We need a headstock positioner for robot welding cells: one powered round table, turning about a horizontal axis, that holds a fixture and turns the job for the torch. We sell about 100 a year through dealers. Their fitters install and service it with ordinary tools, so wear parts must be changeable from behind with the customer's fixture left on, and a spare table must fit any machine. Parts and labour should stay under €11,000.

It has to carry 1,000 kg with its centre of mass 300 mm ahead of the table and 200 mm off the axis. Give it 2,400 N m rated at the table, 50°/s top speed and one full turn either way from zero. The robot's controller runs it as an extra axis, with 400 V three-phase and up to 3 kW. At the table's rim it should return within ±0.2 mm when it comes from the same side. The gearing should last 12,000 hours of turning at rated load and top speed. The welding return is 500 A at 60% duty and mustn't pass through the bearings. Fixtures also need a hose bundle of up to 25 mm through the centre.

Customers already own fixtures, so the table is 1,000 mm across with M16 threads in eight even rows on circles of 220, 400, 580, 720 and 900 mm, and a centring recess 150 mm across and 15 mm deep. Work of 900 mm radius must swing clear of everything below. People stand on the floor frame to load. The whole machine must fit in 1,900 long, 1,100 wide and 1,900 high, and weigh under 1,200 kg for the dealers' tail lifts. Expect spatter, grinding dust and uneven floors. Fingers mustn't reach any moving part of the drive.

**Design reasoning**

## What the off-centre tonne asks

- **Turning:** 9,810 N × 0.2 m = 1,962 N m. I allow about 240 N m for bearing friction, so 2,200 N m is steady load. With about 130 kg m² on the table, reaching 50°/s in half a second adds about 230 N m, which is peak duty. I design the structure for a peak of 4,000 N m.
- **Tilting:** the load hangs 372 mm ahead of the bearing's middle: 9,810 × 0.372 = 3.6 kN m.
- **Standing:** the load's centre lies 402 mm ahead of the column, over a frame that reaches 1,070 mm forward, so it can't tip the machine.

## Carrying and turning the table

| Layout | At the brief's load | Verdict |
|---|---|---|
| Hollow shaft, two bearings 300 apart in the column | Front bearing carries about 23 kN; needs a long bored shaft and two aligned housings | Too much machining; fills the drive's room |
| One hollow reducer on the axis | Must give the whole 2,400 N m itself, almost six times the 411 N m asked of a reducer at a pinion | Loses on cost |
| Geared slewing ring, pinion and small reducer | One bought bearing takes tilt and weight; its teeth give another 6.09:1 | Chosen |

The ring is a preloaded four-point ball bearing with a 710 mm race, 140 teeth of module 6 and a 608 mm bore. The bore leaves room for hoses and the welding return. The 23-tooth pinion sits 489 mm below the axis.

## From 3 kW to 2,400 N m

The ratio is 57 × 140 / 23 = 347. At 50°/s the motor turns at 2,890 rpm, below its 3,000 limit.

- **Motor:** 2,400 / 347 = 6.9 N m, or about 9 N m at 77% efficiency. At 2,890 rpm, 3 kW is 9.9 N m, if the motor holds its power above its rated 2,000 rpm.
- **Reducer:** 2,400 / 6.09 / 0.96 = 411 N m at 51 rpm. The RV-80E size, rated 784 N m at 15 rpm, allows 784 × (15/51)^0.3 = 543 N m. The next size down, at 412 N m, would allow only 285.
- **Life:** 6,000 × (15/51) × (784/411)^(10/3) = about 15,000 h.
- **Teeth:** 2,400 / 0.42 = 5.7 kN. Over the 44 mm common face that is 5,700 / (44 × 6 × 0.33) = 65 MPa in bending.
- **Brake:** 16 N m × 347 = 5.6 kN m at the table, against 1,962 from the load.

Backlash has to be set on each machine, because the errors of the bores, the teeth and the ring's run-out add up differently on each. The reducer therefore sits 4 mm off centre in a round seat. Turning the seat 13° moves the pinion 4 × sin 13° = 0.9 mm either way. Six M12 screws lock it: at 40 kN each and a friction of 0.15 they hold 36 kN, against 10 kN from the teeth at peak.

## Keeping 500 A out of the balls

A cable that flexes a full turn either way would crowd the hoses. Instead, two sprung 45 mm copper-graphite brushes run on a copper ring behind the table. Each takes 250 A and is rated 300. Two 50 mm² leads join at a busbar on the return socket.

The copper ring wears too, and a whole one would come off only with the table. It is therefore six segments of 190 × 86 mm, each on two screws. With the brush carrier off, they pass a window 96 mm high in the column's front; the table is jogged 60° from one to the next.

The insulation must not be disturbed when a dealer changes the table. The table therefore bolts steel on steel, with sixteen M16, to a mounting ring that stays on the machine. A 3 mm laminate ring and 24 laminate sleeves insulate that ring from the bearing. Its 24 M12 screws at 20 kN hold 24 × 20 × 0.15 = 72 kN, against 22 kN from weight and peak torque. The laminate's creep could take two thirds of that clamp before the joint slips; what it takes under a warm table is to be tested. The dowel holes in both pieces are reamed through one jig. Their spacing may still be 0.08 mm out in each piece, 0.16 mm together, against 0.1 mm of play. The table's lower hole is therefore milled 0.5 mm longer towards the other. The upper hole may still lie 0.04 mm out in each piece, 0.08 mm together. Its play takes up 0.05 mm of that, so the table need shift by 0.03 mm at worst, and its spigot has 0.1 mm all round, so any table fits.

## Column, frame and floor

A cast column would need a pattern spread over 100 machines a year. I fold and weld plate instead. The box is 600 × 400 with 10 mm sides and a 20 mm front. The load bends it with 9,810 × 0.622 = 6.1 kN m, which is under 5 MPa even beside the rear openings. The bearing and drive set its size, not strength.

The axis is 1,170 mm up, which gives 1,015 mm of swing over the deck. The rails are 120 × 80 × 6 tube. If one plain rail took the whole 6.1 kN m, it would see 89 MPa. Six M30 screws level the frame. The 2.5 mm deck spans about 175 mm: 1,000 N on a 100 × 250 mm footprint gives roughly 150 MPa with its long side along the span.

## Pieces and how they are made

No piece needs its own mould at this volume.

| Pieces | Material | Process and what it asks |
|---|---|---|
| Rails, cross members | S355 tube | Sawn; windows milled for the column's pads |
| Column plates, ribs | S235 | Laser or flame cut, side walls folded; seats machined after welding |
| Table, mounting ring | S355 | Flame cut, then milled and drilled; zinc plated |
| Seat, motor adapter, output flange | C45 | Turned; round pilots locate every joint |
| Pinion | 42CrMo4 | Turned, hobbed, induction hardened |
| Table lock | 42CrMo4 | Milled from quenched and tempered bar |
| Guards, rear cover | DC01 sheet; guard lip S235 | Laser cut, bent or rolled, welded |
| Insulation, brush carrier | Phenolic laminate | Milled or turned |
| Earth ring's segments, busbar | Copper | Cut and drilled |
| Brush holders, grease nozzle, earth bar | Brass | Turned, or sawn and drilled |

The slewing ring, reducer, motor, brushes, connectors and fasteners are bought.

## Guards, cables and hoses

The guards end 5 mm behind the table. Fixture screws may stand 7 mm out of its back at the 900 circle, so the guard edges there stay inside their path.

Motor and encoder cables loop inside the rear cover, are clipped to a rib and end at M23 sockets low on the column. Three grease nipples beside them feed the race and the teeth with the guards on. Hoses pass a 90 mm liner and leave through a 32 mm grommet.

## Building and servicing it

1. Weld, machine and paint the base and column; dowel and bolt them together.
2. Bolt insulation and mounting ring to the bearing on the bench, test the insulation, and fit the unit.
3. Slide the complete drive in from the rear on two guide pins, then set the mesh.
4. Fit the band guards, hang the table, bolt the lock over its window, and slide the pinion guard up behind the table.
5. Fit brushes, leads and connectors from the rear, and close the covers.

Brushes and the copper ring's segments come out the same way, with the fixture on.

So does the drive, but the brake is in its motor, so an off-centre load must be held first. A lock plate covers a window in the near lobe of the column's front. Turned over, it puts one tooth between those of the geared ring. Its slots let it slide 9.5 mm either way, half a tooth pitch, so it finds a gap wherever a dead motor has left them. The load pushes on it with 1,962 / 0.42 = 4.7 kN. That bends its tooth, 11 mm out, with about 280 MPa against a yield of 650. Its two M12 screws hold 2 × 40 × 0.15 = 12 kN on unpainted steel.

The supply is locked off until the old drive is out. The new one is plugged in and jogged until its pinion slides between the teeth. The lock comes out last, with the new brake holding.

## Check against the brief

| Target | Verdict |
|---|---|
| 1,000 kg at 300 / 200 mm; 2,400 N m | 2,200 N m steady; met up to 35°/s, the motor's rated speed, with 14.3 N m against 9. At top speed its margin is thin, 9.9 N m against 9, and its maker's torque curve must confirm it, or the motor must change; reducer and joints have more |
| 50°/s; one turn either way | Met: 2,890 rpm; ±360° |
| 400 V, 3 kW | Met: the motor is rated so. Which robot controllers must run it as an extra axis, and whether they read its encoder, is to be asked of the buyer |
| ±0.2 mm at the rim | To be tested |
| 12,000 h gearing | Met by calculation for the reducer, about 15,000 h; not shown for pinion and ring, whose flank pressure must be worked out against their hardness; tooth wear to be tested |
| 500 A at 60%, outside the bearings | Insulated path met; heating to be tested |
| 25 mm hose bundle | Size met: 32 mm at the grommet; a full turn of twist over some 520 mm is to be checked against the hoses' limits |
| Fixture pattern | Met: eight rows of M16 on 220, 400, 580, 720 and 900 mm; recess 150 × 15 mm |
| 900 mm swing | Met: 1,015 mm |
| Standing on the frame | Met: about 150 MPa in the deck, against a yield of 355 |
| 1,900 × 1,100 × 1,900 | Met: 1,683 × 1,000 × 1,700 |
| Under 1,200 kg | Met by estimate, about 1,000 kg; to be weighed |
| Spatter, dust, uneven floors | Sealed bearing, covered insulation and levelling screws; sealing to be tested |
| Fingers off the drive's moving parts | Met: 5 mm gap behind the table, 14 mm from the nearest teeth where ISO 13857 asks 10; 4 mm slots in the rear cover, where it asks 2 |
| Wear parts from behind; spare table fits | Brushes, their copper ring and the drive met; bearing and its seals missed, as the table must come off; table fit met by calculation, 0.03 mm of shift against 0.1 mm at the spigot |
| Ordinary tools | Keys and spanners do, but the drive also needs a boom to carry it in by its eye; have the dealers one? |
| €11,000; 100 a year | Not costed: parts and labour must be added up before release; the small reducer, bought ring and untooled steelwork serve it |

Brush wear at the joints of the copper ring is to be tested. The bearing and its seals have no cheap cure: may the table come off for them?

Three weak spots remain. The bearing's own screws are reached only with the table off, so that question covers checking their torque too. Fixture hoses twist with the table, and its travel limits are in software, without a hard stop. A lost count could tear a hose under pressure, so a geared limit switch must cut the drive and drop the brake just past a full turn either way. Its gear, its place at the ring's teeth and its wiring have still to be worked out. The model that follows doesn't have it yet, and it holds up release.

design.py (build123d, millimetres) builds the pieces and their assembly, and ends with product, the parts list, where each made piece names the folder of its shop programs. Its other words: bodies: what moves as one, the first standing still; joins: how the copies of a body hold; joints: a tree, each at 0 in the pose drawn; flexible: thin and springy; couples: gears, screws, belts and cables; cables: drawn only; order: each copy with the way it comes from, and how far; show: about six seconds of the product at work; carries: the load of its use; yearly: how many are made in a year; spec: the ratings, loads, sizes and flows of such a product; turn: leaves its place by turning; drives: what moves each axis; tools: tool points with their payload; unit: two parts of one bought reducer or screw; tolerances: datums, sizes and fits that matter, by piece. Part 1 of 3:

FILE: design.py
import math

from build123d import *


# Headstock welding positioner for 1000 kg. The axis runs along x; the column's front face is x = 0.

# ---- Floor frame
base_front = -1070
base_length = 1500
base_width = 750
tube_w, tube_h, tube_r = 80, 120, 10
tube_wall = 6
cap_t, cap_vent, cap_vent_edge = 3, 4, 7
foot_lift = 19  # air under the feet when levelled
foot_t, foot_length, foot_neck, foot_r, foot_waist_r = 12, 165, 92, 8, 35
foot_out, foot_shoulder, foot_in = 120, 45, 105  # from the rail's outer face
foot_pitch = 700
foot_hole_x, foot_hole_y, anchor_d = 50, 80, 18
gusset_t, gusset_h, gusset_base, gusset_top, gusset_toe = 20, 100, 80, 30, 22
gusset_hole, gusset_hole_x, gusset_hole_y = 30, 25, 40
rear_member_x = -10  # the cross member under the deck's rear edge
member_vent = 6  # lets the air out of a cross member while it is welded shut
pad_length, pad_w, pad_t, pad_proud, pad_r = 400, 60, 39, 1, 8  # seating pad let into the rail
pad_leg_w, pad_leg_pitch, pad_leg_r = 40, 240, 10  # it stands on the tube's floor on two legs
window_gap, weld_bevel = 0.5, 5  # the window is bevelled all round for a butt weld of 5 mm throat
deck_length, deck_width, deck_t, deck_x = 1020, 720, 2.5, -530
tread_pitch, tread_columns, tread_rows, tread_shift, tread_angle = 55, 18, 13, 13.5, -45
bar_count, bar_pitch, bar_l, bar_w, bar_h = 4, 8.5, 21, 2.5, 1  # chequer bars, embossed instead of rolled
level_d, level_pitch, level_length, level_bore, level_af, level_head = 30, 1.5, 85, 17, 27, 12
level_neck_d, level_neck_w = 27, 4
level_nut_af, level_nut_h = 46, 15
floor_pad_d, floor_pad_h, floor_pad_seat, floor_pad_floor = 45, 12, 31, 8

rail_y = (base_width - tube_w) / 2
rail_x = base_front + base_length / 2
rail_length = base_length - 2 * cap_t
member_length = base_width - 2 * tube_w
foot_top = foot_lift + foot_t
rail_top = foot_top + tube_h
foot_xs = [rail_x + k * foot_pitch for k in (-1, 0, 1)]
member_xs = [*foot_xs, *(foot_xs[0] + k * foot_pitch / 3 for k in (1, 2)), (foot_xs[1] + rear_member_x) / 2, rear_member_x]  # the deck spans 175 at most
pad_h = tube_h - tube_wall + pad_proud
window_length, window_w, window_r = pad_length + 2 * window_gap, pad_w + 2 * window_gap, pad_r + window_gap

# ---- Column
axis_z = 1170
sole_length, sole_t, sole_r, sole_x = 430, 35, 20, 210
sole_screw_pitch, sole_screw_y, sole_hole = 120, 345, 22
dowel_d = 12
dowel_length, dowel_grip, dowel_play = 40, 0.03, 0.2  # a dowel is pressed into one piece and slips into the other
site_bond_y = -150  # outside earth terminal in the foot plate's rear edge
drain_d, drain_pitch = 8, (300, 440)  # inside the column
column_w, column_d, column_h = 600, 400, 1450
wall_t, wall_r, wall_flange = 10, 15, 80  # folded side walls
top_t = 20
front_t, front_top, front_corner_r, lobe_r, lobe_blend = 20, 460, 20, 455, 50
eye_y = 200
rib_t, rib_zs, rib_snipe = 12, (455, 1090, 1470), 25
rib_window, rib_window_x, rib_window_r, rib_notch_y, rib_notch = (180, 400), -25, 40, 180, (80, 100)
rib_clip_x = 85  # the motor's cables are clipped to the lowest rib
opening_w, opening_r = 360, 30  # three openings in the rear wall
drive_opening_z, drive_opening_h = 775, 570
access_z, access_opening_h = 1295, 280
panel_z, panel_opening_h = 310, 140
lid_t, panel_t, lid_lap, lid_screw_lap, lid_r, lid_hole = 3, 6, 30, 15, 10, 8
hose_way_z, hose_way_d, grommet_bore, grommet_d, grommet_lip, grommet_skin = 1195, 40, 32, 48, 2.5, 0.8  # the fixture's hoses leave behind the bore
tie_slot, tie_pitch, tie_offset = (10, 4), 16, 44  # a cable tie through two slots holds them

sole_z = rail_top + pad_proud
column_z = sole_z + sole_t
column_x = front_t + column_d / 2
rear_x = front_t + column_d
wall_h = column_h - top_t
rear_wall_w = column_w - 2 * wall_flange
sole_screw_xs = [k * sole_screw_pitch for k in (-1.5, -0.5, 0.5, 1.5)]

# ---- Slewing ring, size 710 with external teeth
module, ring_teeth, pinion_teeth, pressure_angle = 6, 140, 23, 20
ring_backlash, pinion_backlash = 0.1, 0.25
ring_bore, race_d, race_gap, ball_d = 608, 710, 4, 20
ring_h, ring_step, ring_spigot_d, ring_spigot_h = 52, 8, 736, 4
lip_press = 1  # how far the seals' lips are bent by the other ring
outer_pcd, outer_screws = 776, 16
inner_pcd, inner_screws, inner_hole, inner_cbore, inner_cbore_h = 644, 24, 17.5, 26, 17
seat_h, seat_pilot_h, seat_bore, seat_play = 4, 4, 550, 0.1
seat_hole, seat_hole_pcd, seat_hole_count = 8, 576, 8  # hold the seat ring down while it is welded and milled
grease_angle, grease_way_r, grease_way_d = 30, 235, 14  # two ports below the level of the axis
pipe_d, pipe_pitch, pipe_depth = 9.73, 0.907, 10  # ISO 228 G1/8
nozzle_angle, nozzle_r, nozzle_way = -64, 436, 18  # greases the teeth beside the pinion while the table is jogged
nozzle_t, nozzle_w, nozzle_length, nozzle_screw_pitch = 16, 45, 55, 30
gallery_d, gallery_length, jet_d, jet_zs = 5, 50, 2, (20, 34, 48)
lock_length, lock_w, lock_t, lock_r, lock_pitch, lock_slot_w = 124, 36, 20, 8, 72, 13.5  # holds the table while the drive is out; stowed, it covers its window in the near lobe
lock_stalk_w, lock_stalk_h, lock_stalk_r, lock_shift, lock_gap = 16, 24, 3, 9.5, 1  # it slides half a tooth pitch either way to find a gap
lock_tooth, lock_tooth_play = 20, 0.4  # length in mesh
zero_angle, zero_d, zero_depth = 183.75, 12, 16  # mastering: at 0 degrees a gauge pin passes the far lobe into the geared ring

ring_face_w = ring_h - ring_step
lock_at = module * ring_teeth / 2  # on the geared ring's pitch circle, level with the axis
centre_distance = module * (ring_teeth + pinion_teeth) / 2
drive_z = axis_z - centre_distance

# ---- Faceplate
plate_d, plate_t, plate_chamfer = 1000, 25, 1
fixture_circles, fixture_rows = (220, 400, 580, 720, 900), 8  # every hole is clear for a screw that goes in two diameters
groove_circles, groove_depth = (320, 490, 650, 840), 1.2
recess_d, recess_h, bore_d, liner_pcd = 150, 15, 90, 110
plate_cbore, plate_cbore_h, plate_hole = 27, 17, 18
dowel_angle, plate_dowel_play, plate_dowel_slot = 78.75, 0.1, 0.5  # the plate's lower dowel hole is longer towards the other
plate_dowel_position = 0.08  # true position of the dowel holes in plate and mounting ring
plate_pilot_h, mount_play = 5, 0.2  # a spigot on the back carries the plate in the mounting ring, and the dowels fix it there
hoist_angle, hoist_d = 270, 12  # thread in the rim for a lifting eye
# The plate is bolted steel on steel to a mounting ring, which is set true once, on the bench; the insulation lies behind that ring, out of the spatter
mount_d, mount_bore, mount_t, mount_screws, mount_angle = 820, 744, 18, 24, 11.25
mount_hole, mount_cbore, mount_cbore_h = 16.2, 34, 16  # in the back of the geared ring
insulator_d, insulator_t, insulator_h = 822, 3, 8  # its hub centres the mounting ring on the geared ring's spigot
sleeve_d, sleeve_bore, sleeve_cup_d, sleeve_cup_bore, sleeve_collar_t, sleeve_length = 16, 13, 33.6, 30.4, 3, 30.5
liner_d, liner_length, liner_flange_d, liner_flange_t, liner_sunk, liner_way = 98, 126, 130, 8, 6, 110
spacer_d, spacer_bore, spacer_hole = 8, 6.2, 8.2  # steel sleeves keep the screws from crushing the plastic flange
earth_d, earth_bore, earth_t, earth_pcd, earth_screws = 380, 240, 6, 266, 12
earth_segments, earth_gap, earth_edge = 6, 0.2, 0.5  # the gap in degrees; each segment comes out through the holders' way

plate_back = -(seat_h + ring_h + insulator_t + mount_t)
plate_face = plate_back - plate_t
hub_t = plate_t + plate_pilot_h
hub_back = plate_face + hub_t

# ---- Welding return: two brushes on the earth ring, changed from the rear through the access opening
brush_r, brush_angle, brush_d, brush_length = 165, 45, 45, 70  # with its spring free, 29 mm of the brush stay in the holder
brush_cap_t, brush_stud, pigtail_d, pigtail_r = 3, 30, 6, 11.5  # the pigtail's one turn pays out as the brush wears
spring_d, spring_wire, spring_fitted, spring_free, spring_coils = 34, 2.2, 55, 90, 5
holder_d, holder_bore, holder_nose, holder_floor, holder_boss_d, holder_boss_h = 54, 45.2, 92, 8, 26, 7
holder_flange_d, holder_flange_t, holder_pcd, holder_way = 80, 8, 67, 96  # one way for both holders
carrier_w, carrier_h, carrier_t, carrier_r, carrier_screws = 356, 116, 12, 12, (330, 80)
lead_d, lead_y, clip_zs = 14, 165, (520, 1000)

brush_y = brush_r * math.cos(math.radians(brush_angle))
brush_z = brush_r * math.sin(math.radians(brush_angle))
carrier_back = front_t + carrier_t
brush_back = hub_back + earth_t + brush_length
holder_well = brush_back + spring_fitted + brush_cap_t - carrier_back
holder_tail = holder_well + holder_floor + holder_boss_h

# ---- Drive
eccentric = 4  # turning the seat in its slots moves the pinion 0.9 either way and sets the backlash
drive_bore, drive_pilot_h, drive_flange_d, drive_flange_t = 230, 16, 286, 20
drive_spot_d, drive_spot_h = 290, 2  # the flange's seat is faced with the bore, so that the pinion stands parallel to the ring
drive_pcd, drive_slots, drive_slot_w, drive_slot_arc, spanner_hole = 258, 8, 13.5, 26, 10
guide_slots, guide_slot_w = (1, 6), 16.5  # only these two slots pass the guide pins, so the seat fits one way; both lie nearly level and rest on them
guide_d, guide_length, guide_thread, guide_taper, guide_tip_d = 16, 150, 17, 12, 11  # the drive hangs on them before teeth and pilot meet
guide_neck_d, guide_neck_w, tommy_d, tommy_z = 9.4, 3, 5, 130
pilot_play, drive_play = 0.04, 0.2  # taken off each pilot, and off the seat that must turn in its bore
reducer_ratio = 57
reducer_d, reducer_flange_d, reducer_flange_t, reducer_nose, reducer_tail = 190, 222, 26, 34, 16  # RV-80E mounting
reducer_pcd, reducer_screws = 206, 16  # RV-80E mounting
output_x, output_d, output_length, output_proud, output_pilot = 24, 160, 78, 8, 62  # RV-80E output
output_pcd, output_screws, output_thread = 139, 12, 20  # RV-80E output
flange_d, flange_rim_t, flange_t = 158, 14, 28  # the output flange shuts the reducer's grease in and carries the pinion
flange_ring_d, flange_groove_w = 115, 4  # its O-ring
pinion_w, pinion_hub_d, pinion_hub_h, pinion_pilot, pinion_pilot_h = 48, 116, 6, 35, 6
pinion_hub_r, pinion_pilot_r, pinion_play = 1, 0.5, 0.08
pinion_pcd, pinion_screws, pinion_hole, pinion_cbore, pinion_cbore_h = 72, 6, 13.5, 20, 13
adapter_length, adapter_flange_t, adapter_d, adapter_socket = 73, 28, 160, 17  # its length keeps the input gear's hub clear of the reducer's carrier
adapter_port_z, adapter_port_angles = 42, (270, 112.5)  # grease: fill below, vent above
drive_eye_seat_d, drive_eye_seat_h = 22, 1  # a lifting eye beside the vent port stands over the drive's centre of mass
gland_d, gland_h, oring_cord = 118, 2.3, 3
motor_square, motor_pilot, motor_pcd, motor_flange_t = 130, 110, 145, 14  # 130 mm servo flange
shaft_d, shaft_length, key_z, keyway_depth, hub_keyway_depth = 22, 55, -31, 3.5, 2.8  # DIN 6885 key
stator_length, brake_length, encoder_length = 205, 57, 38
journal_d, magnet_d, magnet_from, magnet_length = 25, 70, 35, 145
outlet_x, outlet_y, outlet_w, outlet_length, plug_length = 25, 87, 26, 41, 70  # angled M23 outlets on the motor
sun_d, sun_length, sun_hub_d, sun_hub_length, sun_floor = 28, 18, 36, 52, 24

seat_x = front_t - drive_spot_h
reducer_x = output_x + output_proud + reducer_nose
seat_length = reducer_x - seat_x
adapter_x = reducer_x + reducer_flange_t
motor_x = adapter_x + adapter_length
power_outlet_z = stator_length + 10
encoder_outlet_z = stator_length + brake_length + 6

# ---- Guards and covers
guard_t, guard_bend_r = 2, 2
band_r, band_flange_r = 432, 458
band_w = 72  # runs on behind the faceplate to leave less than a finger's gap
band_notch_r, band_notch = 440, 6  # the flanges are cut back to clear the fixture's outer screws
band_lead = 1  # degrees of straight run beside each flange
lower_band_end = 55.5  # degrees below the level of the axis
band_screw_r, band_screw_edge = 448, 13
band_tab_angles = (30, 90, 150, 210, 230, 310, 330)
guard_hole, guard_gap = 7, 1
band_tab_w, band_tab_foot, band_tab_leg, band_tab_hole, band_tab_r = 25, 23, 20, 12, 6
box_w, box_d, box_drop, box_r = 500, 66, 780, 50
box_throat_r, box_lip_r, box_lip_t = 415, 438, 4  # the lip leaves less than a finger's gap behind the faceplate, inside the outer fixture holes
box_tab_drops = (525, 695)
box_tab_w, box_tab_foot, box_tab_leg, box_tab_hole, box_tab_r, box_tab_slot = 50, 32, 25, 16, 8, 28
hood_t, hood_w, hood_d, hood_top, hood_back_h, hood_slope = 1.5, 460, 160, 1100, 532, 38
hood_flange, hood_screw_edge, hood_screw_pitch = 25, 10, 180
vent_count, vent_pitch, vent_length, vent_w, vent_first = 17, 30, 50, 4, 37

hood_h = hood_back_h + hood_d * math.tan(math.radians(hood_slope))
hood_screw_zs = (hood_top + hood_flange - hood_screw_edge, hood_top - hood_h - hood_flange + hood_screw_edge)

# ---- Connector plate, about its middle as seen from the rear
power_at, encoder_at, battery_at, earth_bar_at, return_at = (-110, 35), (70, 35), (135, 15), (-110, -15), (0, -40)
nipple_ats = [(-36, 35), (36, 35), (0, 35)]  # two for the ball race, the middle one for the teeth
socket_d, socket_hole, socket_pitch, socket_flange, socket_tail = 23, 20, 22.6, 28, 22  # M23 x 1 flange socket
return_hole, return_key, return_tail = 31, 4, 38  # 70-95 mm2 welding socket
busbar_length, busbar_w, busbar_t, busbar_pitch = 90, 25, 15, 60  # joins both leads to the welding socket
nipple_hole, nipple_tail = 12.5, 26
battery_pitch, battery_way = 70, 8
earth_bar_length, earth_bar_w, earth_bar_t, earth_bar_screw_pitch = 120, 16, 10, 100
earth_terminals = ((-25, 6), (0, 4), (25, 4))  # place and thread: the column's bond, the motor's earth, the socket's earth
frame_bond_at = (-60, -10)  # the column's own earth screw, on the back of the front plate

# ---- Standard parts
PITCH = {3: 0.5, 4: 0.7, 5: 0.8, 6: 1, 8: 1.25, 10: 1.5, 12: 1.75, 14: 2, 16: 2, 20: 2.5}
CLEAR = {3: 3.4, 4: 4.5, 5: 5.5, 6: 6.6, 8: 9, 10: 11}
CAP_HEAD = {3: (5.5, 2.5), 4: (7, 3), 5: (8.5, 4), 6: (10, 5), 8: (13, 6), 10: (16, 8), 12: (18, 10), 14: (21, 12), 16: (24, 14), 20: (30, 17)}
BUTTON_HEAD = {4: (7.6, 2.2, 2.5), 5: (9.5, 2.75, 3), 6: (10.5, 3.3, 4)}
WASHER = {8: (8.4, 16, 1.6), 10: (10.5, 18, 1.6), 12: (13, 24, 2.5), 20: (21, 37, 3)}
HEAVY_WASHER = (13, 30, 6)  # DIN 7349 for M12
SUNK_HEAD_D = 13.44
DRILL_POINT = 140
EYE = {8: (13, 20, 6, 36, 20, 36), 16: (27, 35, 12, 63, 35, 62)}  # DIN 580: shank, collar, its height, the ring outside and inside, height
LOCK_WASHER_D, LOCK_WASHER_T, LOCK_WASHER_B = 33.6, 4, 6
FITTING_H = 19
CLINCH_D, CLINCH_H, CLINCH_HOLE, CLINCH_SHANK = 7.9, 2, 5.4, 0.9
# Ring terminals by their wire in mm2: hole, the palm's width and thickness, length overall, the tube's diameter, bore and length
LUG = {2.5: (4.3, 8, 1.6, 18, 4.2, 2.6, 7), 6: (6.4, 10, 1.7, 23, 5.5, 3.8, 8), 50: (10.5, 18.5, 2.6, 46, 12.4, 9.8, 18)}
P_CLIP_D = 14  # diameter of the cable, pipe or hose that it holds
P_CLIP_W = 12  # width of the steel band
P_CLIP_T = 0.8  # thickness of the band
P_CLIP_LINER = 1.5  # thickness of the rubber under the band
P_CLIP_BEND = 1.5  # inner radius of the upper leg's bend
P_CLIP_HOLE = 5.3  # screw hole
P_CLIP_HX = 14.0  # from the bundle's axis to the screw
P_CLIP_END = 20.0  # from the bundle's axis to the legs' end
P_CLIP_RUN = 6.48  # straight rubber on the lower leg
P_CLIP_ARC = 292  # how far the rubber goes round the loop
P_CLIP_WIDE = 14.4  # width over the rubber
SIGNAL_CLIP_D = 8  # diameter of the cable, pipe or hose that it holds
SIGNAL_CLIP_W = 12  # width of the steel band
SIGNAL_CLIP_T = 0.8  # thickness of the band
SIGNAL_CLIP_LINER = 1.5  # thickness of the rubber under the band
SIGNAL_CLIP_BEND = 1.5  # inner radius of the upper leg's bend
SIGNAL_CLIP_HOLE = 5.3  # screw hole
SIGNAL_CLIP_HX = 12.5  # from the bundle's axis to the screw
SIGNAL_CLIP_END = 18.5  # from the bundle's axis to the legs' end
SIGNAL_CLIP_RUN = 4.7  # straight rubber on the lower leg
SIGNAL_CLIP_ARC = 281  # how far the rubber goes round the loop
SIGNAL_CLIP_WIDE = 14.4  # width over the rubber
PARALLEL_KEY_B = 6  # width
PARALLEL_KEY_H = 6  # height
PARALLEL_KEY_L = 32  # length over the round ends
PARALLEL_KEY_CHAMFER = 0.3  # chamfer of the long edges

lug_palm = {wire: sizes[2] for wire, sizes in LUG.items()}
lug_reach = {wire: sizes[3] - sizes[1] / 2 for wire, sizes in LUG.items()}
lug_lift = {wire: sizes[4] / 2 for wire, sizes in LUG.items()}
clip_lift, clip_legs = P_CLIP_LINER + P_CLIP_T, 2 * P_CLIP_T + 0.2

UP = (Align.CENTER, Align.CENTER, Align.MIN)
DOWN = (Align.CENTER, Align.CENTER, Align.MAX)


def polar(radius, angle):
    return radius * math.cos(math.radians(angle)), radius * math.sin(math.radians(angle))


def circle_of(diameter, count, start=0.0, about=(0, 0)):
    """Evenly spaced points on a bolt circle."""
    points = [polar(diameter / 2, start + k * 360 / count) for k in range(count)]
    return [(about[0] + x, about[1] + y) for x, y in points]


def grid_of(width, height, about=(0, 0)):
    """The four corners of a rectangle."""
    return [(about[0] + i * width / 2, about[1] + j * height / 2) for j in (-1, 1) for i in (-1, 1)]


def lid_screws(opening_h, columns=(-1, 0, 1)):
    """Screws round an opening of the rear wall, about its middle."""
    return [(i * (opening_w / 2 + lid_screw_lap), j * (opening_h / 2 + lid_screw_lap)) for j in (-1, 1) for i in columns]


# ---- Hole patterns
fixture_holes = [p for d in fixture_circles for p in circle_of(d, fixture_rows)]
outer_holes = circle_of(outer_pcd, outer_screws)
plate_dowels = circle_of(outer_pcd, 2, dowel_angle)
mount_holes = circle_of(outer_pcd, mount_screws, mount_angle)
zero_hole = polar(outer_pcd / 2, zero_angle)
lock_holes = [(0, side * lock_pitch / 2) for side in (-1, 1)]
inner_holes = circle_of(inner_pcd, inner_screws, 180 / inner_screws)
liner_holes = circle_of(liner_pcd, 4)
earth_holes = circle_of(earth_pcd, earth_screws, 180 / earth_screws)
brush_places = [(-brush_y, brush_z), (brush_y, brush_z)]
holder_holes = circle_of(holder_pcd, 3, 90)
carrier_holes = grid_of(*carrier_screws, (0, brush_z))
grease_angles = (-grease_angle, 180 + grease_angle)
grease_ways = [polar(grease_way_r, a) for a in grease_angles]
nozzle_at = polar(nozzle_r, nozzle_angle)
nozzle_holes = [(0, side * nozzle_screw_pitch / 2) for side in (-1, 1)]
nozzle_screws = circle_of(nozzle_screw_pitch, 2, nozzle_angle + 90, nozzle_at)
clip_holes = [(side * (lead_y - P_CLIP_HX), z - axis_z) for z in clip_zs for side in (-1, 1)]
rib_clip_holes = [(rib_clip_x, power_at[0] - P_CLIP_HX), (rib_clip_x, encoder_at[0] + SIGNAL_CLIP_HX)]
frame_bond_hole = (-frame_bond_at[0], panel_z + frame_bond_at[1] - axis_z)
drive_centre = (eccentric, -centre_distance)
drive_holes = circle_of(drive_pcd, drive_slots, 180 / drive_slots)
guide_holes = [drive_holes[k] for k in guide_slots]
seat_screw_holes = [p for p in drive_holes if p not in guide_holes]
jack_holes = circle_of(drive_pcd, 2)
spanner_holes = circle_of(drive_pcd, 2, 90)
reducer_holes = circle_of(reducer_pcd, reducer_screws, 180 / reducer_screws)
output_holes = circle_of(output_pcd, output_screws)
pinion_holes = circle_of(pinion_pcd, pinion_screws)
motor_holes = circle_of(motor_pcd, 4, 45)
box_tab_places = [(side * box_w / 2, -drop, 90 - side * 90) for side in (1, -1) for drop in box_tab_drops]
guard_holes = [polar(band_r + band_tab_hole, a) for a in band_tab_angles] + [(x + math.copysign(box_tab_hole, x), y) for x, y, _ in box_tab_places]
band_screw_zs = (band_screw_edge, band_w - band_screw_edge)
sole_holes = [(x, side * sole_screw_y) for side in (-1, 1) for x in sole_screw_xs]
busbar_holes = [(side * busbar_pitch / 2, 0) for side in (1, -1)]
drain_holes = grid_of(*drain_pitch)
seat_holes = circle_of(seat_hole_pcd, seat_hole_count)
hood_screws = [(k * hood_screw_pitch, z) for z in hood_screw_zs for k in (-1, 0, 1)]
access_screws = [(x, access_z + y) for x, y in lid_screws(access_opening_h)]
panel_screws = [(x, panel_z + y) for x, y in lid_screws(panel_opening_h)]
socket_screws = [p for at in (power_at, encoder_at) for p in grid_of(socket_pitch, socket_pitch, at)]
battery_screws = [(battery_at[0], battery_at[1] + j * battery_pitch / 2) for j in (-1, 1)]
earth_bar_holes = [(side * earth_bar_screw_pitch / 2, 0) for side in (-1, 1)]
blind_thread = {5: 11, 6: 12, 8: 18, 12: 17}  # depth of thread in blind holes
drive_eye_thread, hoist_thread = 15, 24


# ---- Sketches and tools that several pieces share

def half_section(points):
    """The section of a turned piece, from (radius, z) corners."""
    with BuildSketch(Plane.XZ) as section:
        with BuildLine():
            Polyline(*points, close=True)
        make_face()
    return section.sketch


def tapped_hole(d, depth):
    """A blind tapped hole down from z = 0: the thread, three pitches of core hole, and the drill's point."""
    core, floor = (d - PITCH[d]) / 2, depth + 3 * PITCH[d]
    point = core / math.tan(math.radians(DRILL_POINT / 2))
    with BuildPart() as hole:
        revolve(half_section([(0, 0), (d / 2, 0), (d / 2, -depth), (core, -depth), (core, -floor), (0, -floor - point)]), Axis.Z)
    return hole.part


def strip_section(start, heading, legs, t):
    """The edge of a bent strip. Legs are straight lengths and bends (angle, inner radius); the metal lies left of the path."""
    at, way, sides = Vector(*start), Vector(*polar(1, heading)), ([], [])
    for leg in legs:
        left = way.rotate(Axis.Z, 90)
        if isinstance(leg, tuple):
            angle, radius = leg
            centre = at + left * (radius + t if angle > 0 else -radius)
            for side, edge in zip(sides, (at, at + left * t)):
                side.append(Edge.make_three_point_arc(*(centre + (edge - centre).rotate(Axis.Z, angle * f) for f in (0, 0.5, 1))))
            at, way = centre + (at - centre).rotate(Axis.Z, angle), way.rotate(Axis.Z, angle)
        else:
            for side, edge in zip(sides, (at, at + left * t)):
                side.append(Edge.make_line(edge, edge + way * leg))
            at += way * leg
    with BuildSketch() as section:
        with BuildLine():
            add(sides[0] + sides[1])
            Line(sides[0][0] @ 0, sides[1][0] @ 0)
            Line(sides[0][-1] @ 1, sides[1][-1] @ 1)
        make_face()
    return section.sketch


def gear_outline(teeth, backlash, hob_r=0):
    """Involute spur teeth, one of them on +x; with hob_r, their roots are filleted as a hob with that tip radius leaves them."""
    alpha, step = math.radians(pressure_angle), 360 / teeth
    pitch_r, depth = module * teeth / 2, 1.25 * module - hob_r
    base_r, tip_r = pitch_r * math.cos(alpha), pitch_r + module
    hob_land = (math.pi * module / 2 + backlash) / 2 - depth * math.tan(alpha) - hob_r / math.cos(alpha)

    def on_flank(r):
        roll = math.acos(base_r / r)
        return r, math.degrees((math.pi * module / 2 - backlash) / (2 * pitch_r) + math.tan(alpha) - alpha - math.tan(roll) + roll)

    def on_fillet(lean):
        across, up = polar(depth / math.cos(math.radians(lean)) + hob_r, 90 - lean)
        rolled = (hob_land - depth * math.tan(math.radians(lean))) / pitch_r
        return math.hypot(across, pitch_r - up), step / 2 - math.degrees(rolled + math.atan2(across, pitch_r - up))

    root = [on_fillet(lean) for lean in (0, 25, 45, 60, 90 - pressure_angle)] if hob_r else [on_flank(pitch_r - depth)]
    flank = root + [on_flank(root[-1][0] + (tip_r - root[-1][0]) * (k / 4) ** 1.5) for k in range(1, 5)]
    with BuildLine() as tooth:
        for side in (-1, 1):
            for k in range(0, len(flank) - 1, 2):
                ThreePointArc(*[polar(r, side * angle) for r, angle in flank[k:k + 3]])
        ThreePointArc(*[polar(tip_r, side * flank[-1][1]) for side in (-1, 0, 1)])
        ThreePointArc(*[polar(root[0][0], angle) for angle in (root[0][1], step / 2, step - root[0][1])])
    return Face(Wire([edge.rotate(Axis.Z, k * step) for k in range(teeth) for edge in tooth.edges()]))


def tube_section():
    with BuildSketch() as section:
        RectangleRounded(tube_w, tube_h, tube_r)
        RectangleRounded(tube_w - 2 * tube_wall, tube_h - 2 * tube_wall, tube_r - tube_wall, mode=Mode.SUBTRACT)
    return section.sketch


# ---- Floor frame

def make_rail():
    with BuildPart() as rail:
        with BuildSketch(Plane.YZ):
            add(tube_section())
        extrude(amount=rail_length / 2, both=True)
        with BuildSketch(Plane.XY.offset(tube_h / 2)):
            with Locations((sole_x - rail_x, 0)):
                RectangleRounded(window_length, window_w, window_r)
        extrude(amount=-tube_r, mode=Mode.SUBTRACT)
        with BuildSketch(Plane.XY.offset(tube_h / 2)):
            with Locations((sole_x - rail_x, 0)):
                RectangleRounded(window_length + 2 * weld_bevel, window_w + 2 * weld_bevel, window_r + weld_bevel)
        extrude(amount=-weld_bevel, taper=45, mode=Mode.SUBTRACT)
    return rail.part


def make_cross_member():
    with BuildPart() as member:
        with BuildSketch(Plane.YZ):
            add(tube_section())
        extrude(amount=member_length / 2, both=True)
        with Locations((0, 0, -tube_h / 2)):
            Hole(member_vent / 2, tube_r)
    return member.part


def make_rail_cap():
    with BuildPart() as cap:
        with BuildSketch():
            RectangleRounded(tube_w, tube_h, tube_r)
            with GridLocations(tube_w - 2 * cap_vent_edge, 0, 2, 1):
                Circle(cap_vent / 2, mode=Mode.SUBTRACT)
            with GridLocations(0, tube_h - 2 * cap_vent_edge, 1, 2):
                Circle(cap_vent / 2, mode=Mode.SUBTRACT)
        extrude(amount=cap_t)
    return cap.part


def pad_profile(length, top=0):
    """The pad from the side, with its seat at y = top."""
    with BuildSketch() as profile:
        with Locations((0, -pad_t)):
            Rectangle(length, pad_t + top, align=(Align.CENTER, Align.MIN))
            with GridLocations(pad_leg_pitch, 0, 2, 1):
                Rectangle(pad_leg_w, pad_h - pad_t, align=(Align.CENTER, Align.MAX))
        fillet([v for v in profile.vertices() if abs(v.Y + pad_t) < 1 and abs(v.X) < length / 2 - 1], pad_leg_r)
    return profile.sketch


def make_seating_pad():
    with BuildPart() as pad:
        with BuildSketch(Plane.XZ):
            add(pad_profile(pad_length))
        extrude(amount=pad_w / 2, both=True)
        fillet([e for e in pad.edges().filter_by(Axis.Z) if abs(e.center().X) > pad_length / 2 - 1], pad_r)
        with Locations((0, sole_screw_y - rail_y)):
            with Locations(*[(x, 0) for x in sole_screw_xs]):
                Hole(20 / 2)  # M20
            Hole((dowel_d - dowel_grip) / 2)
    return pad.part


def make_foot():
    with BuildPart() as foot:
        with BuildSketch() as outline:
            with Locations((0, foot_shoulder)):
                Rectangle(foot_length, foot_out - foot_shoulder, align=(Align.CENTER, Align.MIN))
                Rectangle(foot_neck, foot_shoulder + foot_in, align=(Align.CENTER, Align.MAX))
            fillet([v for v in outline.vertices() if v.Y > foot_shoulder + 1], foot_r)
            fillet([v for v in outline.vertices() if abs(v.Y - foot_shoulder) < 1 and abs(v.X) < foot_neck / 2 + 1], foot_waist_r)
        extrude(amount=foot_t)
        with Locations((foot_hole_x, foot_hole_y, foot_t)):
            Hole(anchor_d / 2)
        with Locations((-foot_hole_x, foot_hole_y, foot_t)):
            Hole(level_d / 2)  # M30 x 1.5
    return foot.part


def make_gusset():
    with BuildPart() as gusset:
        with BuildSketch():
            Polygon((0, 0), (gusset_base, 0), (gusset_base, gusset_toe), (gusset_top, gusset_h), (0, gusset_h), align=None)
            with Locations((gusset_hole_x, gusset_hole_y)):
                Circle(gusset_hole / 2, mode=Mode.SUBTRACT)
        extrude(amount=gusset_t)
    return gusset.part


bar_offsets = [polar((k - (bar_count - 1) / 2) * bar_pitch, tread_angle + 90) for k in range(bar_count)]


def make_deck():
    with BuildPart() as bar:
        with BuildSketch():
            Rectangle(bar_l + 2 * bar_h, bar_w + 2 * bar_h, rotation=tread_angle)
        extrude(amount=bar_h, taper=45)
    with BuildPart() as tread:
        Box(tread_pitch, tread_pitch, deck_t, align=UP)
        for z, mode in ((deck_t, Mode.ADD), (0, Mode.SUBTRACT)):
            with Locations((0, 0, z)), Locations(*bar_offsets):
                add(bar.part, mode=mode)
    with BuildPart() as border:
        Box(deck_length, deck_width, deck_t, align=UP)
        with Locations((tread_shift, 0)):
            Box(tread_columns * tread_pitch, tread_rows * tread_pitch, deck_t, align=UP, mode=Mode.SUBTRACT)
    # the squares of the pattern are sewn into the border, skin to skin
    skin = [f for f in tread.faces() if abs(f.normal_at().Z) > 0.1]
    rim = [f for f in border.faces() if abs(f.normal_at().Z) > 0.1 or f.normal_at().dot(f.center()) > 0]
    with BuildPart() as deck:
        add(Solid(Shell(rim + [Pos(X=tread_shift) * place * f for place in GridLocations(tread_pitch, tread_pitch, tread_columns, tread_rows) for f in skin])), clean=False)
    return deck.part


def make_levelling_screw():
    r, bore, neck, head = level_d / 2, level_bore / 2, level_neck_d / 2, level_length - level_head
    with BuildPart() as screw:
        revolve(half_section([(bore, 0), (r - 1.5, 0), (r, 1.5), (r, head - level_neck_w), (neck, head - level_neck_w), (neck, head), (r, head),
                              (r, level_length - 1), (r - 1, level_length), (bore, level_length)]), Axis.Z)
        with BuildSketch(Plane.XY.offset(head)):
            Circle(level_d)
            RegularPolygon(level_af / 2, 6, major_radius=False, mode=Mode.SUBTRACT)
        extrude(amount=level_head, mode=Mode.SUBTRACT)
    return screw.part


def make_floor_pad():
    r, seat = floor_pad_d / 2, floor_pad_seat / 2
    with BuildPart() as pad:
        revolve(half_section([(anchor_d / 2, 0), (r, 0), (r, floor_pad_h - 1), (r - 1, floor_pad_h), (seat + 0.5, floor_pad_h),
                              (seat, floor_pad_h - 0.5), (seat, floor_pad_floor), (anchor_d / 2, floor_pad_floor)]), Axis.Z)
    return pad.part


# ---- Column

def make_foot_plate():
    with BuildPart() as plate:
        with BuildSketch():
            RectangleRounded(sole_length, base_width, sole_r)
        extrude(amount=sole_t)
        with Locations(*sole_holes):
            Hole(sole_hole / 2)
        with GridLocations(0, 2 * sole_screw_y, 1, 2):
            Hole((dowel_d + dowel_play) / 2)
        with Locations(*drain_holes):
            Hole(drain_d / 2)
        with Locations(Location((sole_length / 2, site_bond_y, sole_t / 2), (0, 90, 0))):
            add(tapped_hole(8, blind_thread[8]), mode=Mode.SUBTRACT)
    return plate.part


def front_outline():
    with BuildSketch() as outline:
        with Locations((0, front_top)):
            Rectangle(column_w, front_top + axis_z - column_z, align=(Align.CENTER, Align.MAX))
        Circle(lobe_r)
        fillet([v for v in outline.vertices() if abs(abs(v.X) - column_w / 2) < 1 and abs(v.Y) < lobe_r], lobe_blend)
        fillet(outline.vertices().group_by(Axis.Y)[-1], front_corner_r)
    return outline.sketch


def make_front_plate():
    with BuildPart() as plate:
        extrude(front_outline(), amount=front_t, dir=(0, 0, -1))
        with Locations(drive_centre):
            Hole(drive_bore / 2)
            with Locations(*drive_holes):
                Hole(12 / 2)  # M12
        with Locations((*drive_centre, -front_t)):
            Cylinder(drive_spot_d / 2, drive_spot_h, align=UP, mode=Mode.SUBTRACT)
        chamfer(plate.edges().filter_by(GeomType.CIRCLE).filter_by(lambda e: abs(e.radius - drive_bore / 2) < 0.1).sort_by(Axis.Z)[0], 1)
        Hole(liner_way / 2)
        with BuildSketch():
            with Locations((0, brush_z)):
                SlotOverall(2 * brush_y + holder_way, holder_way)
            with Locations((lock_at, 0)):
                RectangleRounded(lock_stalk_w + 1, lock_stalk_h + 2 * lock_shift + 1, lock_stalk_r)
        extrude(amount=front_t, dir=(0, 0, -1), mode=Mode.SUBTRACT)
        with Locations(*grease_ways):
            Hole(grease_way_d / 2)
        chamfer([e for e in plate.edges().filter_by(GeomType.CIRCLE) if abs(e.radius - grease_way_d / 2) < 0.1], 1)
        with Locations(*inner_holes):
            Hole(16 / 2)  # M16; four of these are drilled on into the side walls' flanges, which are drawn whole
        with Locations(zero_hole):
            Hole(zero_d / 2)  # H7; a key also reaches the mounting ring's screws through it
        with Locations((lock_at, 0)), Locations(*lock_holes):
            Hole(12 / 2)  # M12
        with Locations(nozzle_at):
            Hole(nozzle_way / 2)
        with Locations(*nozzle_screws):
            add(tapped_hole(6, blind_thread[6]), mode=Mode.SUBTRACT)
        with Locations(*carrier_holes):
            Hole(8 / 2)  # M8
        with Locations(*clip_holes):
            Hole(5 / 2)  # M5
        with Locations(*guard_holes):
            add(tapped_hole(5, blind_thread[5]), mode=Mode.SUBTRACT)
        with Locations(Location((*frame_bond_hole, -front_t), (180, 0, 0))):
            add(tapped_hole(6, blind_thread[6]), mode=Mode.SUBTRACT)
    return plate.part


def make_seat_ring():
    pilot, top = (ring_bore - seat_play) / 2, seat_h + seat_pilot_h
    with BuildPart() as ring:
        revolve(half_section([(seat_bore / 2, 0), (race_d / 2, 0), (race_d / 2, seat_h), (pilot, seat_h), (pilot, top - 1), (pilot - 1, top), (seat_bore / 2, top)]), Axis.Z)
        with Locations(*inner_holes):
            Hole(inner_hole / 2)
        with Locations(*seat_holes):
            Hole(seat_hole / 2)
    return ring.part


wall_leg = wall_flange - wall_r - wall_t
side_wall_strip = ((-column_d / 2, wall_flange), -90, [wall_leg, (90, wall_r), column_d - 2 * (wall_r + wall_t), (90, wall_r), wall_leg], wall_t)


def make_side_wall():
    with BuildPart() as wall:
        extrude(strip_section(*side_wall_strip), amount=wall_h, dir=(0, 0, 1))
    return wall.part


rear_wall_holes = [(x, z - column_z) for x, z in hood_screws + access_screws + panel_screws]


def make_rear_wall():
    with BuildPart() as wall:
        with BuildSketch():
            Rectangle(rear_wall_w, wall_h, align=(Align.CENTER, Align.MIN))
            for z, h in ((panel_z, panel_opening_h), (drive_opening_z, drive_opening_h), (access_z, access_opening_h)):
                with Locations((0, z - column_z)):
                    RectangleRounded(opening_w, h, opening_r, mode=Mode.SUBTRACT)
        extrude(amount=wall_t)
        with Locations(*rear_wall_holes):
            Hole(6 / 2)  # M6
    return wall.part


def make_top_plate():
    with BuildPart() as plate:
        with BuildSketch():
            RectangleRounded(column_d, column_w, wall_r + wall_t)
        extrude(amount=top_t)
        with GridLocations(0, 2 * eye_y, 1, 2):
            Hole(16 / 2)  # M16
    return plate.part


def make_rib():
    with BuildPart() as rib:
        with BuildSketch() as outline:
            Rectangle(column_d - 2 * wall_t, column_w - 2 * wall_t)
            chamfer(outline.vertices(), rib_snipe)
            with Locations((wall_t - column_d / 2, 0)):
                Rectangle(2 * wall_t, 2 * rib_notch_y - rib_notch[1])  # tongue to the front plate
                with GridLocations(0, 2 * rib_notch_y, 1, 2):
                    RectangleRounded(*rib_notch, rib_t, mode=Mode.SUBTRACT)  # ways for the leads and grease lines
            with Locations((rib_window_x, 0)):
                RectangleRounded(*rib_window, rib_window_r, mode=Mode.SUBTRACT)
        extrude(amount=rib_t)
        with Locations(*rib_clip_holes):
            Hole(5 / 2)  # M5
    return rib.part


# ---- Slewing ring: a bought unit; its row of balls is drawn as one bead

def make_slewing_inner_ring():
    top, r = ring_h - ring_step, (race_d - race_gap) / 2
    with BuildPart() as ring:
        revolve(half_section([(ring_bore / 2 + 1, 0), (r, 0), (r, top), (ring_bore / 2, top), (ring_bore / 2, 1)]), Axis.Z)
        with Locations((0, 0, ring_h / 2)):
            Torus(race_d / 2, ball_d / 2)
        with Locations((0, 0, top)), Locations(*inner_holes):
            CounterBoreHole(inner_hole / 2, inner_cbore / 2, inner_cbore_h)
        for angle in grease_angles:
            with Locations(grease_port(angle)):
                Cylinder(8, 2, align=UP, mode=Mode.SUBTRACT)
                Cylinder(pipe_d / 2, pipe_depth, align=DOWN, mode=Mode.SUBTRACT)
                Cylinder(2, (race_d - ring_bore) / 2, align=DOWN, mode=Mode.SUBTRACT)
    return ring.part


def grease_port(angle):
    """The spot face of a grease port in the inner ring's bore."""
    return Location(Plane((*polar(ring_bore / 2 + 1, angle), ring_h / 2), x_dir=(0, 0, 1), z_dir=(*polar(-1, angle), 0)))


def make_slewing_geared_ring():
    with BuildPart() as ring:
        with BuildSketch(Plane.XY.offset(ring_step)):
            add(gear_outline(ring_teeth, ring_backlash), rotation=180 / ring_teeth)
        extrude(amount=ring_face_w)
        with Locations((0, 0, ring_h)):
            Cylinder(ring_spigot_d / 2, ring_spigot_h, align=UP)
        chamfer(ring.faces().sort_by(Axis.Z)[-1].edges(), 0.5)
        Hole((race_d + race_gap) / 2)
        with Locations((0, 0, ring_h / 2)):
            Torus(race_d / 2, ball_d / 2 + 0.05, mode=Mode.SUBTRACT)
        with Locations(*[(x, y, ring_step) for x, y in mount_holes]):
            Cylinder(mount_hole / 2, ring_face_w, align=UP, mode=Mode.SUBTRACT)
            Cylinder(mount_cbore / 2, mount_cbore_h, align=UP, mode=Mode.SUBTRACT)
        with Locations((*zero_hole, ring_step)):
            Cylinder(zero_d / 2, zero_depth, align=UP, mode=Mode.SUBTRACT)
    return ring.part


def make_slewing_front_seal():
    r, z = (race_d + race_gap) / 2, ring_h - ring_step
    with BuildPart() as seal:
        revolve(half_section([(r, z + 3), (r, z + 7), (r - 4, z + 7), (r - 11, z - lip_press), (r - 9, z - lip_press), (r - 4, z + 3)]), Axis.Z)
    return seal.part


def make_slewing_rear_seal():
    r, z = (race_d - race_gap) / 2, ring_step
    with BuildPart() as seal:
        revolve(half_section([(r, z - 3), (r, z - 7), (r + 4, z - 7), (r + 11, z + lip_press), (r + 9, z + lip_press), (r + 4, z - 3)]), Axis.Z)
    return seal.part


def make_grease_nozzle():
    with BuildPart() as nozzle:
        Box(nozzle_t, nozzle_w, nozzle_length, align=UP)
        Cylinder(pipe_d / 2, pipe_depth, align=UP, mode=Mode.SUBTRACT)  # G1/8
        Cylinder((pipe_d - pipe_pitch) / 2, pipe_depth + 3, align=UP, mode=Mode.SUBTRACT)
        Cylinder(gallery_d / 2, gallery_length, align=UP, mode=Mode.SUBTRACT)
        with BuildSketch(Plane.YZ):
            with Locations(*[(0, z) for z in jet_zs]):
                Circle(jet_d / 2)
        extrude(amount=-nozzle_t / 2, mode=Mode.SUBTRACT)
        with Locations(*nozzle_holes):
            Hole(CLEAR[6] / 2)
    return nozzle.part


def make_table_lock():
    """A slotted plate with a stalk that ends in one rack tooth; x points to the table's axis."""
    def half(x):
        return (math.pi * module / 2 - lock_tooth_play) / 2 - x * math.tan(math.radians(pressure_angle))

    crest, root = module, -lock_stalk_w / 2
    stalk = front_t + seat_h + ring_step - lock_gap
    with BuildPart() as lock:
        with BuildSketch():
            RectangleRounded(lock_w, lock_length, lock_r)
            with Locations(*lock_holes):
                SlotOverall(lock_slot_w + 2 * lock_shift, lock_slot_w, rotation=90, mode=Mode.SUBTRACT)
        extrude(amount=lock_t)
        with BuildSketch(Plane.XY.offset(lock_t)):
            RectangleRounded(lock_stalk_w, lock_stalk_h, lock_stalk_r)
        extrude(amount=stalk)
        with BuildSketch(Plane.XY.offset(lock_t + stalk)):
            Polygon((root, -half(root)), (crest, -half(crest)), (crest, half(crest)), (root, half(root)), align=None)
        extrude(amount=lock_gap + lock_tooth)
    return lock.part


# ---- Faceplate and its insulation

def make_faceplate():
    with BuildPart() as plate:
        Cylinder(plate_d / 2, plate_t, align=DOWN)
        CounterBoreHole(bore_d / 2, recess_d / 2, recess_h)
        face, back = plate.faces().sort_by(Axis.Z)[-1], plate.faces().sort_by(Axis.Z)[0]
        chamfer(face.edges() + back.outer_wire().edges(), plate_chamfer)
        pilot = (mount_bore - mount_play) / 2
        revolve(half_section([(bore_d / 2, -plate_t), (pilot, -plate_t), (pilot, plate_chamfer - hub_t), (pilot - plate_chamfer, -hub_t), (bore_d / 2, -hub_t)]), Axis.Z)
        for d in groove_circles:
            revolve(half_section([(d / 2 - groove_depth, 0), (d / 2, -groove_depth), (d / 2 + groove_depth, 0)]), Axis.Z, mode=Mode.SUBTRACT)
        with Locations(*fixture_holes):
            Hole(16 / 2)  # M16
        with Locations(*outer_holes):
            CounterBoreHole(plate_hole / 2, plate_cbore / 2, plate_cbore_h)
        with Locations(plate_dowels[0]):
            Hole((dowel_d + plate_dowel_play) / 2)
        with BuildSketch():
            with Locations(plate_dowels[1]):
                SlotOverall(dowel_d + plate_dowel_play + plate_dowel_slot, dowel_d + plate_dowel_play, rotation=dowel_angle)
        extrude(amount=plate_t, dir=(0, 0, -1), mode=Mode.SUBTRACT)
        with Locations(*liner_holes):
            Hole(6 / 2)  # M6
        with Locations(Location(Plane((*polar(plate_d / 2, hoist_angle), -plate_t / 2), z_dir=(*polar(1, hoist_angle), 0)))):
            add(tapped_hole(hoist_d, hoist_thread), mode=Mode.SUBTRACT)
        with Locations(Location((0, 0, -hub_t), (180, 0, 0))):
            Cylinder(liner_flange_d / 2 + 0.1, liner_sunk, align=DOWN, mode=Mode.SUBTRACT)
            with Locations(*earth_holes):
                add(tapped_hole(6, blind_thread[6]), mode=Mode.SUBTRACT)
    return plate.part


def make_mounting_ring():
    r, bore = mount_d / 2, mount_bore / 2
    with BuildPart() as ring:
        revolve(half_section([(bore + 0.5, 0), (r, 0), (r, mount_t - 0.5), (r - 0.5, mount_t), (bore + 0.5, mount_t), (bore, mount_t - 0.5), (bore, 0.5)]), Axis.Z)
        with Locations(*outer_holes):
            Hole(16 / 2)  # M16
        with Locations(*mount_holes):
            Hole(12 / 2)  # M12
        with Locations(*plate_dowels):
            Hole((dowel_d - dowel_grip) / 2)
    return ring.part


def make_insulating_ring():
    r, hub, bore = insulator_d / 2, (mount_bore - mount_play) / 2, (ring_spigot_d + seat_play) / 2
    with BuildPart() as ring:
        revolve(half_section([(bore, 0), (r, 0), (r, insulator_t), (hub, insulator_t), (hub, insulator_h - 0.5), (hub - 0.5, insulator_h), (bore, insulator_h)]), Axis.Z)
        with Locations(*mount_holes):
            Hole(mount_hole / 2)
    return ring.part


def make_insulating_sleeve():
    """A sleeve round the screw, and a cup round its washer and head."""
    r, bore, cup, inside = sleeve_d / 2, sleeve_bore / 2, sleeve_cup_d / 2, sleeve_cup_bore / 2
    with BuildPart() as sleeve:
        revolve(half_section([(bore, -sleeve_length), (r - 0.5, -sleeve_length), (r, 0.5 - sleeve_length), (r, 0), (cup - 0.5, 0), (cup, 0.5), (cup, mount_cbore_h),
                              (inside, mount_cbore_h), (inside, sleeve_collar_t), (bore, sleeve_collar_t)]), Axis.Z)
    return sleeve.part


def make_centre_tube():
    r, bore, flange = liner_d / 2, bore_d / 2, liner_flange_d / 2
    with BuildPart() as tube:
        revolve(half_section([(bore, 0), (flange - 0.5, 0), (flange, 0.5), (flange, liner_flange_t), (r, liner_flange_t), (r, liner_length - 1),
                              (r - 1, liner_length), (bore + 1, liner_length), (bore, liner_length - 1)]), Axis.Z)
        with Locations(*liner_holes):
            Hole(spacer_hole / 2)
    return tube.part


def make_tube_spacer():
    with BuildPart() as spacer:
        Cylinder(spacer_d / 2, liner_flange_t, align=UP)
        Hole(spacer_bore / 2)
    return spacer.part


def make_earth_segment():
    r, bore = earth_d / 2, earth_bore / 2
    with BuildPart() as segment:
        revolve(half_section([(bore, 0), (r, 0), (r, earth_t), (bore, earth_t)]), Axis.Z, revolution_arc=360 / earth_segments - earth_gap)
        chamfer(segment.faces().sort_by(Axis.Z)[-1].edges().filter_by(GeomType.LINE), earth_edge)  # eases the brushes over the joints
        with Locations((0, 0, earth_t)), Locations(*earth_holes[:earth_screws // earth_segments]):
            CounterSinkHole(CLEAR[6] / 2, SUNK_HEAD_D / 2, counter_sink_angle=90)
    return segment.part


# ---- Welding return

def make_brush_carrier():
    with BuildPart() as carrier:
        with BuildSketch():
            RectangleRounded(carrier_w, carrier_h, carrier_r)
        extrude(amount=carrier_t)
        with GridLocations(2 * brush_y, 0, 2, 1):
            Hole(holder_d / 2 + 0.15)
            with Locations(*holder_holes):
                Hole(5 / 2)  # M5
        with Locations(*grid_of(*carrier_screws)):
            Hole(CLEAR[8] / 2)
    return carrier.part


def make_brush_holder():
    r, bore, flange, boss = holder_d / 2, holder_bore / 2, holder_flange_d / 2, holder_boss_d / 2
    with BuildPart() as holder:
        revolve(half_section([(0, -holder_tail), (boss - 0.5, -holder_tail), (boss, 0.5 - holder_tail), (boss, holder_boss_h - holder_tail), (r, holder_boss_h - holder_tail),
                              (r, -holder_flange_t), (flange, -holder_flange_t), (flange, 0), (r, 0), (r, holder_nose - 1), (r - 1, holder_nose),
                              (bore + 1, holder_nose), (bore, holder_nose - 1), (bore, -holder_well), (0, -holder_well)]), Axis.Z)
        Hole(CLEAR[10] / 2)
        with Locations(*holder_holes):
            Hole(CLEAR[5] / 2)
    return holder.part


def make_brush_spring():
    with BuildPart() as spring:
        Cylinder(spring_d / 2, spring_fitted, align=UP)
        Hole(spring_d / 2 - spring_wire)
    return spring.part


def make_brush():
    with BuildPart() as brush:
        Cylinder(brush_d / 2, brush_length, align=UP)
        chamfer(brush.edges().filter_by(GeomType.CIRCLE), 1)
    return brush.part


def make_brush_cap():
    with BuildPart() as cap:
        Cylinder(brush_d / 2 - 1.5, brush_cap_t, align=UP)
        Cylinder(10 / 2, brush_stud, align=DOWN)  # M10
        extrude(hexagon(5).moved(Pos(Z=-brush_stud)), amount=4, mode=Mode.SUBTRACT)
    return cap.part


def make_busbar():
    with BuildPart() as bar:
        Box(busbar_length, busbar_w, busbar_t, align=UP)
        Hole(CLEAR[10] / 2)
        with Locations(*busbar_holes):
            Hole(10 / 2)  # M10
    return bar.part


def make_earth_bar():
    with BuildPart() as bar:
        Box(earth_bar_length, earth_bar_w, earth_bar_t, align=UP)
        with Locations(*earth_bar_holes):
            Hole(CLEAR[5] / 2)
        for x, d in earth_terminals:
            with Locations((x, 0)):
                Hole(d / 2)  # tapped
    return bar.part


# ---- Drive

def drive_slot(k, width):
    middle = (k + 0.5) * 360 / drive_slots
    with BuildSketch() as slot:
        SlotArc(Edge.make_circle(drive_pcd / 2, start_angle=middle - drive_slot_arc / 2, end_angle=middle + drive_slot_arc / 2), width)
    return slot.sketch

def make_eccentric_seat():
    pilot, flange, neck = (drive_bore - drive_play) / 2, drive_flange_d / 2, drive_bore / 2
    with BuildPart() as seat:
        revolve(half_section([(0, -drive_pilot_h), (pilot - 1, -drive_pilot_h), (pilot, 1 - drive_pilot_h), (pilot, 0), (flange, 0), (flange, drive_flange_t - 1),
                              (flange - 1, drive_flange_t), (neck, drive_flange_t), (neck, seat_length - 1), (neck - 1, seat_length), (0, seat_length)]), Axis.Z)
        with Locations((eccentric, 0, seat_length)):
            CounterSinkHole(reducer_d / 2, reducer_d / 2 + 1, counter_sink_angle=90)
            with Locations(*reducer_holes):
                add(tapped_hole(8, blind_thread[8]), mode=Mode.SUBTRACT)
        with BuildSketch():
            for k in range(drive_slots):
                add(drive_slot(k, guide_slot_w if k in guide_slots else drive_slot_w))
        extrude(amount=drive_flange_t, dir=(0, 0, 1), mode=Mode.SUBTRACT)
        with Locations(*spanner_holes):
            Hole(spanner_hole / 2)
        with Locations(*jack_holes):
            Hole(10 / 2)  # M10, to jack the pilot out
    return seat.part


def make_guide_pin():
    r, neck, thread_r = guide_d / 2, guide_neck_d / 2, 12 / 2  # M12
    with BuildPart() as pin:
        revolve(half_section([(0, -guide_thread), (thread_r - 1.2, -guide_thread), (thread_r, 1.2 - guide_thread), (thread_r, -guide_neck_w), (neck, -guide_neck_w), (neck, 0),
                              (r, 0), (r, guide_length - guide_taper), (guide_tip_d / 2, guide_length), (0, guide_length)]), Axis.Z)
        with Locations(Location((0, 0, tommy_z), (0, 90, 0))):
            Hole(tommy_d / 2)
    return pin.part


def make_output_flange():
    pilot, r, hub, socket = (output_pilot - pilot_play) / 2, flange_d / 2, pinion_hub_d / 2, pinion_pilot / 2
    with BuildPart() as flange:
        revolve(half_section([(0, -pinion_pilot_h), (pilot - 1, -pinion_pilot_h), (pilot, 1 - pinion_pilot_h), (pilot, 0), (r, 0), (r, flange_rim_t - 1), (r - 1, flange_rim_t),
                              (hub, flange_rim_t), (hub, flange_t), (socket + 1, flange_t), (socket, flange_t - 1), (socket, flange_t - pinion_pilot_h - 2), (0, flange_t - pinion_pilot_h - 2)]), Axis.Z)
        with BuildSketch():
            Circle(flange_ring_d / 2 + flange_groove_w)
            Circle(flange_ring_d / 2, mode=Mode.SUBTRACT)
        extrude(amount=gland_h, mode=Mode.SUBTRACT)
        with Locations(*output_holes):
            Hole(CLEAR[8] / 2)
        with Locations((0, 0, flange_t)), Locations(*pinion_holes):
            add(tapped_hole(12, blind_thread[12]), mode=Mode.SUBTRACT)
    return flange.part


def make_pinion():
    pilot = (pinion_pilot - pinion_play) / 2
    with BuildPart() as pinion:
        with BuildSketch(Plane.XY.offset(pinion_hub_h)):
            add(gear_outline(pinion_teeth, pinion_backlash, hob_r=0.2 * module))
        extrude(amount=pinion_w)
        revolve(half_section([(0, -pinion_pilot_h), (pilot - 1, -pinion_pilot_h), (pilot, 1 - pinion_pilot_h), (pilot, 0), (pinion_hub_d / 2, 0),
                              (pinion_hub_d / 2, pinion_hub_h), (0, pinion_hub_h)]), Axis.Z)
        fillet([e for e in pinion.edges().filter_by(GeomType.CIRCLE) if abs(e.radius - pinion_hub_d / 2) < 0.01 and e.arc_center.Z > 1], pinion_hub_r)
        fillet([e for e in pinion.edges().filter_by(GeomType.CIRCLE) if abs(e.radius - pilot) < 0.01 and e.arc_center.Z > -1], pinion_pilot_r)
        with Locations((0, 0, pinion_hub_h + pinion_w)), Locations(*pinion_holes):
            CounterBoreHole(pinion_hole / 2, pinion_cbore / 2, pinion_cbore_h)
    return pinion.part


def adapter_port(angle):
    """A place on the adapter's outside, level with its grease ports."""
    return Location(Plane((*polar(adapter_d / 2, angle), adapter_port_z), x_dir=(*polar(1, angle + 90), 0), z_dir=(*polar(1, angle), 0)))


def make_motor_adapter():
    socket, bore, flange, r = reducer_d / 2, motor_pilot / 2, reducer_flange_d / 2, adapter_d / 2
    with BuildPart() as adapter:
        revolve(half_section([(socket + 1, 0), (flange, 0), (flange, adapter_flange_t - 1), (flange - 1, adapter_flange_t), (r, adapter_flange_t),
                              (r, adapter_length - 1), (r - 1, adapter_length), (gland_d / 2, adapter_length), (gland_d / 2, adapter_length - gland_h),
                              (bore + 0.5, adapter_length - gland_h), (bore, adapter_length - gland_h - 0.5), (bore, adapter_socket), (socket, adapter_socket), (socket, 2)]), Axis.Z)
        with Locations(*reducer_holes):
            Hole(CLEAR[8] / 2)
        with Locations((0, 0, adapter_length)), Locations(*motor_holes):
            add(tapped_hole(8, blind_thread[8]), mode=Mode.SUBTRACT)
        with Locations(*[adapter_port(angle) for angle in adapter_port_angles]):
            Cylinder(10 / 2, r - bore + 2, align=DOWN, mode=Mode.SUBTRACT)  # M10 x 1
        with Locations(adapter_port(90) * Pos(Z=-drive_eye_seat_h)):
            Cylinder(drive_eye_seat_d / 2, drive_eye_seat_h, align=UP, mode=Mode.SUBTRACT)
            add(tapped_hole(8, drive_eye_thread), mode=Mode.SUBTRACT)
    return adapter.part


seal_groove_z, seal_groove_w, seal_groove_d = reducer_flange_t + 8, 4, 185.2


# Reducer and motor are bought units; the discs, pins, teeth, bearings and shaft seals inside them are not drawn

def make_reducer_case():
    r, flange, bore, end = (reducer_d - pilot_play) / 2, reducer_flange_d / 2, output_d / 2 + 0.05, reducer_flange_t + reducer_tail
    low, high = seal_groove_z - seal_groove_w / 2, seal_groove_z + seal_groove_w / 2
    with BuildPart() as case:
        revolve(half_section([(bore, -reducer_nose), (r - 1, -reducer_nose), (r, 1 - reducer_nose), (r, 0), (flange, 0), (flange, reducer_flange_t), (r, reducer_flange_t),
                              (r, low), (seal_groove_d / 2, low), (seal_groove_d / 2, high), (r, high), (r, end - 1), (r - 1, end), (bore, end)]), Axis.Z)
        with Locations(*reducer_holes):
            Hole(CLEAR[8] / 2)
    return case.part


def make_reducer_output():
    with BuildPart() as output:
        Cylinder(output_d / 2, output_length, align=DOWN)
        Hole(output_pilot / 2, pinion_pilot_h + 2)
        chamfer(output.faces().sort_by(Axis.Z)[-1].inner_wires().edges(), 1)
        with Locations(*output_holes):
            Hole(8 / 2, output_thread)  # M8
        with Locations((0, 0, -output_length)):
            Cylinder(sun_d / 2 + 0.5, sun_length + 8, align=UP, mode=Mode.SUBTRACT)
    return output.part


def make_input_gear():
    with BuildPart() as gear:
        Cylinder(sun_d / 2, sun_length, align=UP)
        with Locations((0, 0, sun_length)):
            Cylinder(sun_hub_d / 2, sun_hub_length, align=UP)
        Hole(CLEAR[6] / 2)
        with BuildSketch(Plane.XY.offset(sun_floor)):
            Circle(shaft_d / 2 + 0.01)
            Rectangle(PARALLEL_KEY_B, shaft_d / 2 + hub_keyway_depth, align=(Align.CENTER, Align.MIN))
        extrude(amount=sun_hub_length, mode=Mode.SUBTRACT)
    return gear.part


def motor_section():
    """The motor's body, with its corners relieved for the flange screws."""
    with BuildSketch() as section:
        Rectangle(motor_square, motor_square)
        with GridLocations(motor_square, motor_square, 2, 2):
            RectangleRounded(48, 48, 10, mode=Mode.SUBTRACT)
    return section.sketch


def motor_outlet(base_y):
    """An angled M23 outlet that points to the motor's tail."""
    with BuildPart() as outlet:
        Box(outlet_w, outlet_y - base_y + outlet_w / 2, outlet_w, align=(Align.CENTER, Align.MAX, Align.MIN))
        fillet(outlet.edges().filter_by(Axis.Z).group_by(Axis.Y)[-1], 10)
        with Locations((0, -outlet_w / 2)):
            Cylinder(23 / 2, outlet_length, align=UP)
    return outlet.part


def make_servo_stator():
    with BuildPart() as stator:
        with BuildSketch():
            RectangleRounded(motor_square, motor_square, 10)
            with Locations(*motor_holes):
                Circle(CLEAR[8] / 2, mode=Mode.SUBTRACT)
        extrude(amount=motor_flange_t)
        extrude(motor_section(), amount=stator_length)
        Cylinder((motor_pilot - pilot_play) / 2, 6, align=DOWN)
        Hole(journal_d / 2 + 0.03)
        with Locations((0, 0, magnet_from - 1)):
            Cylinder(magnet_d / 2 + 1, magnet_length + 2, align=UP, mode=Mode.SUBTRACT)
    return stator.part


def make_servo_brake():
    with BuildPart() as brake:
        with BuildSketch(Plane.XY.offset(stator_length)):
            add(motor_section())
        extrude(amount=brake_length)
        Hole(journal_d / 2 + 1)
        with Locations((0, 0, stator_length + brake_length / 2)):
            Cylinder(46, 9, mode=Mode.SUBTRACT)
        with Locations((-outlet_x, outlet_y + outlet_w / 2, power_outlet_z)):
            add(motor_outlet(motor_square / 2))
    return brake.part
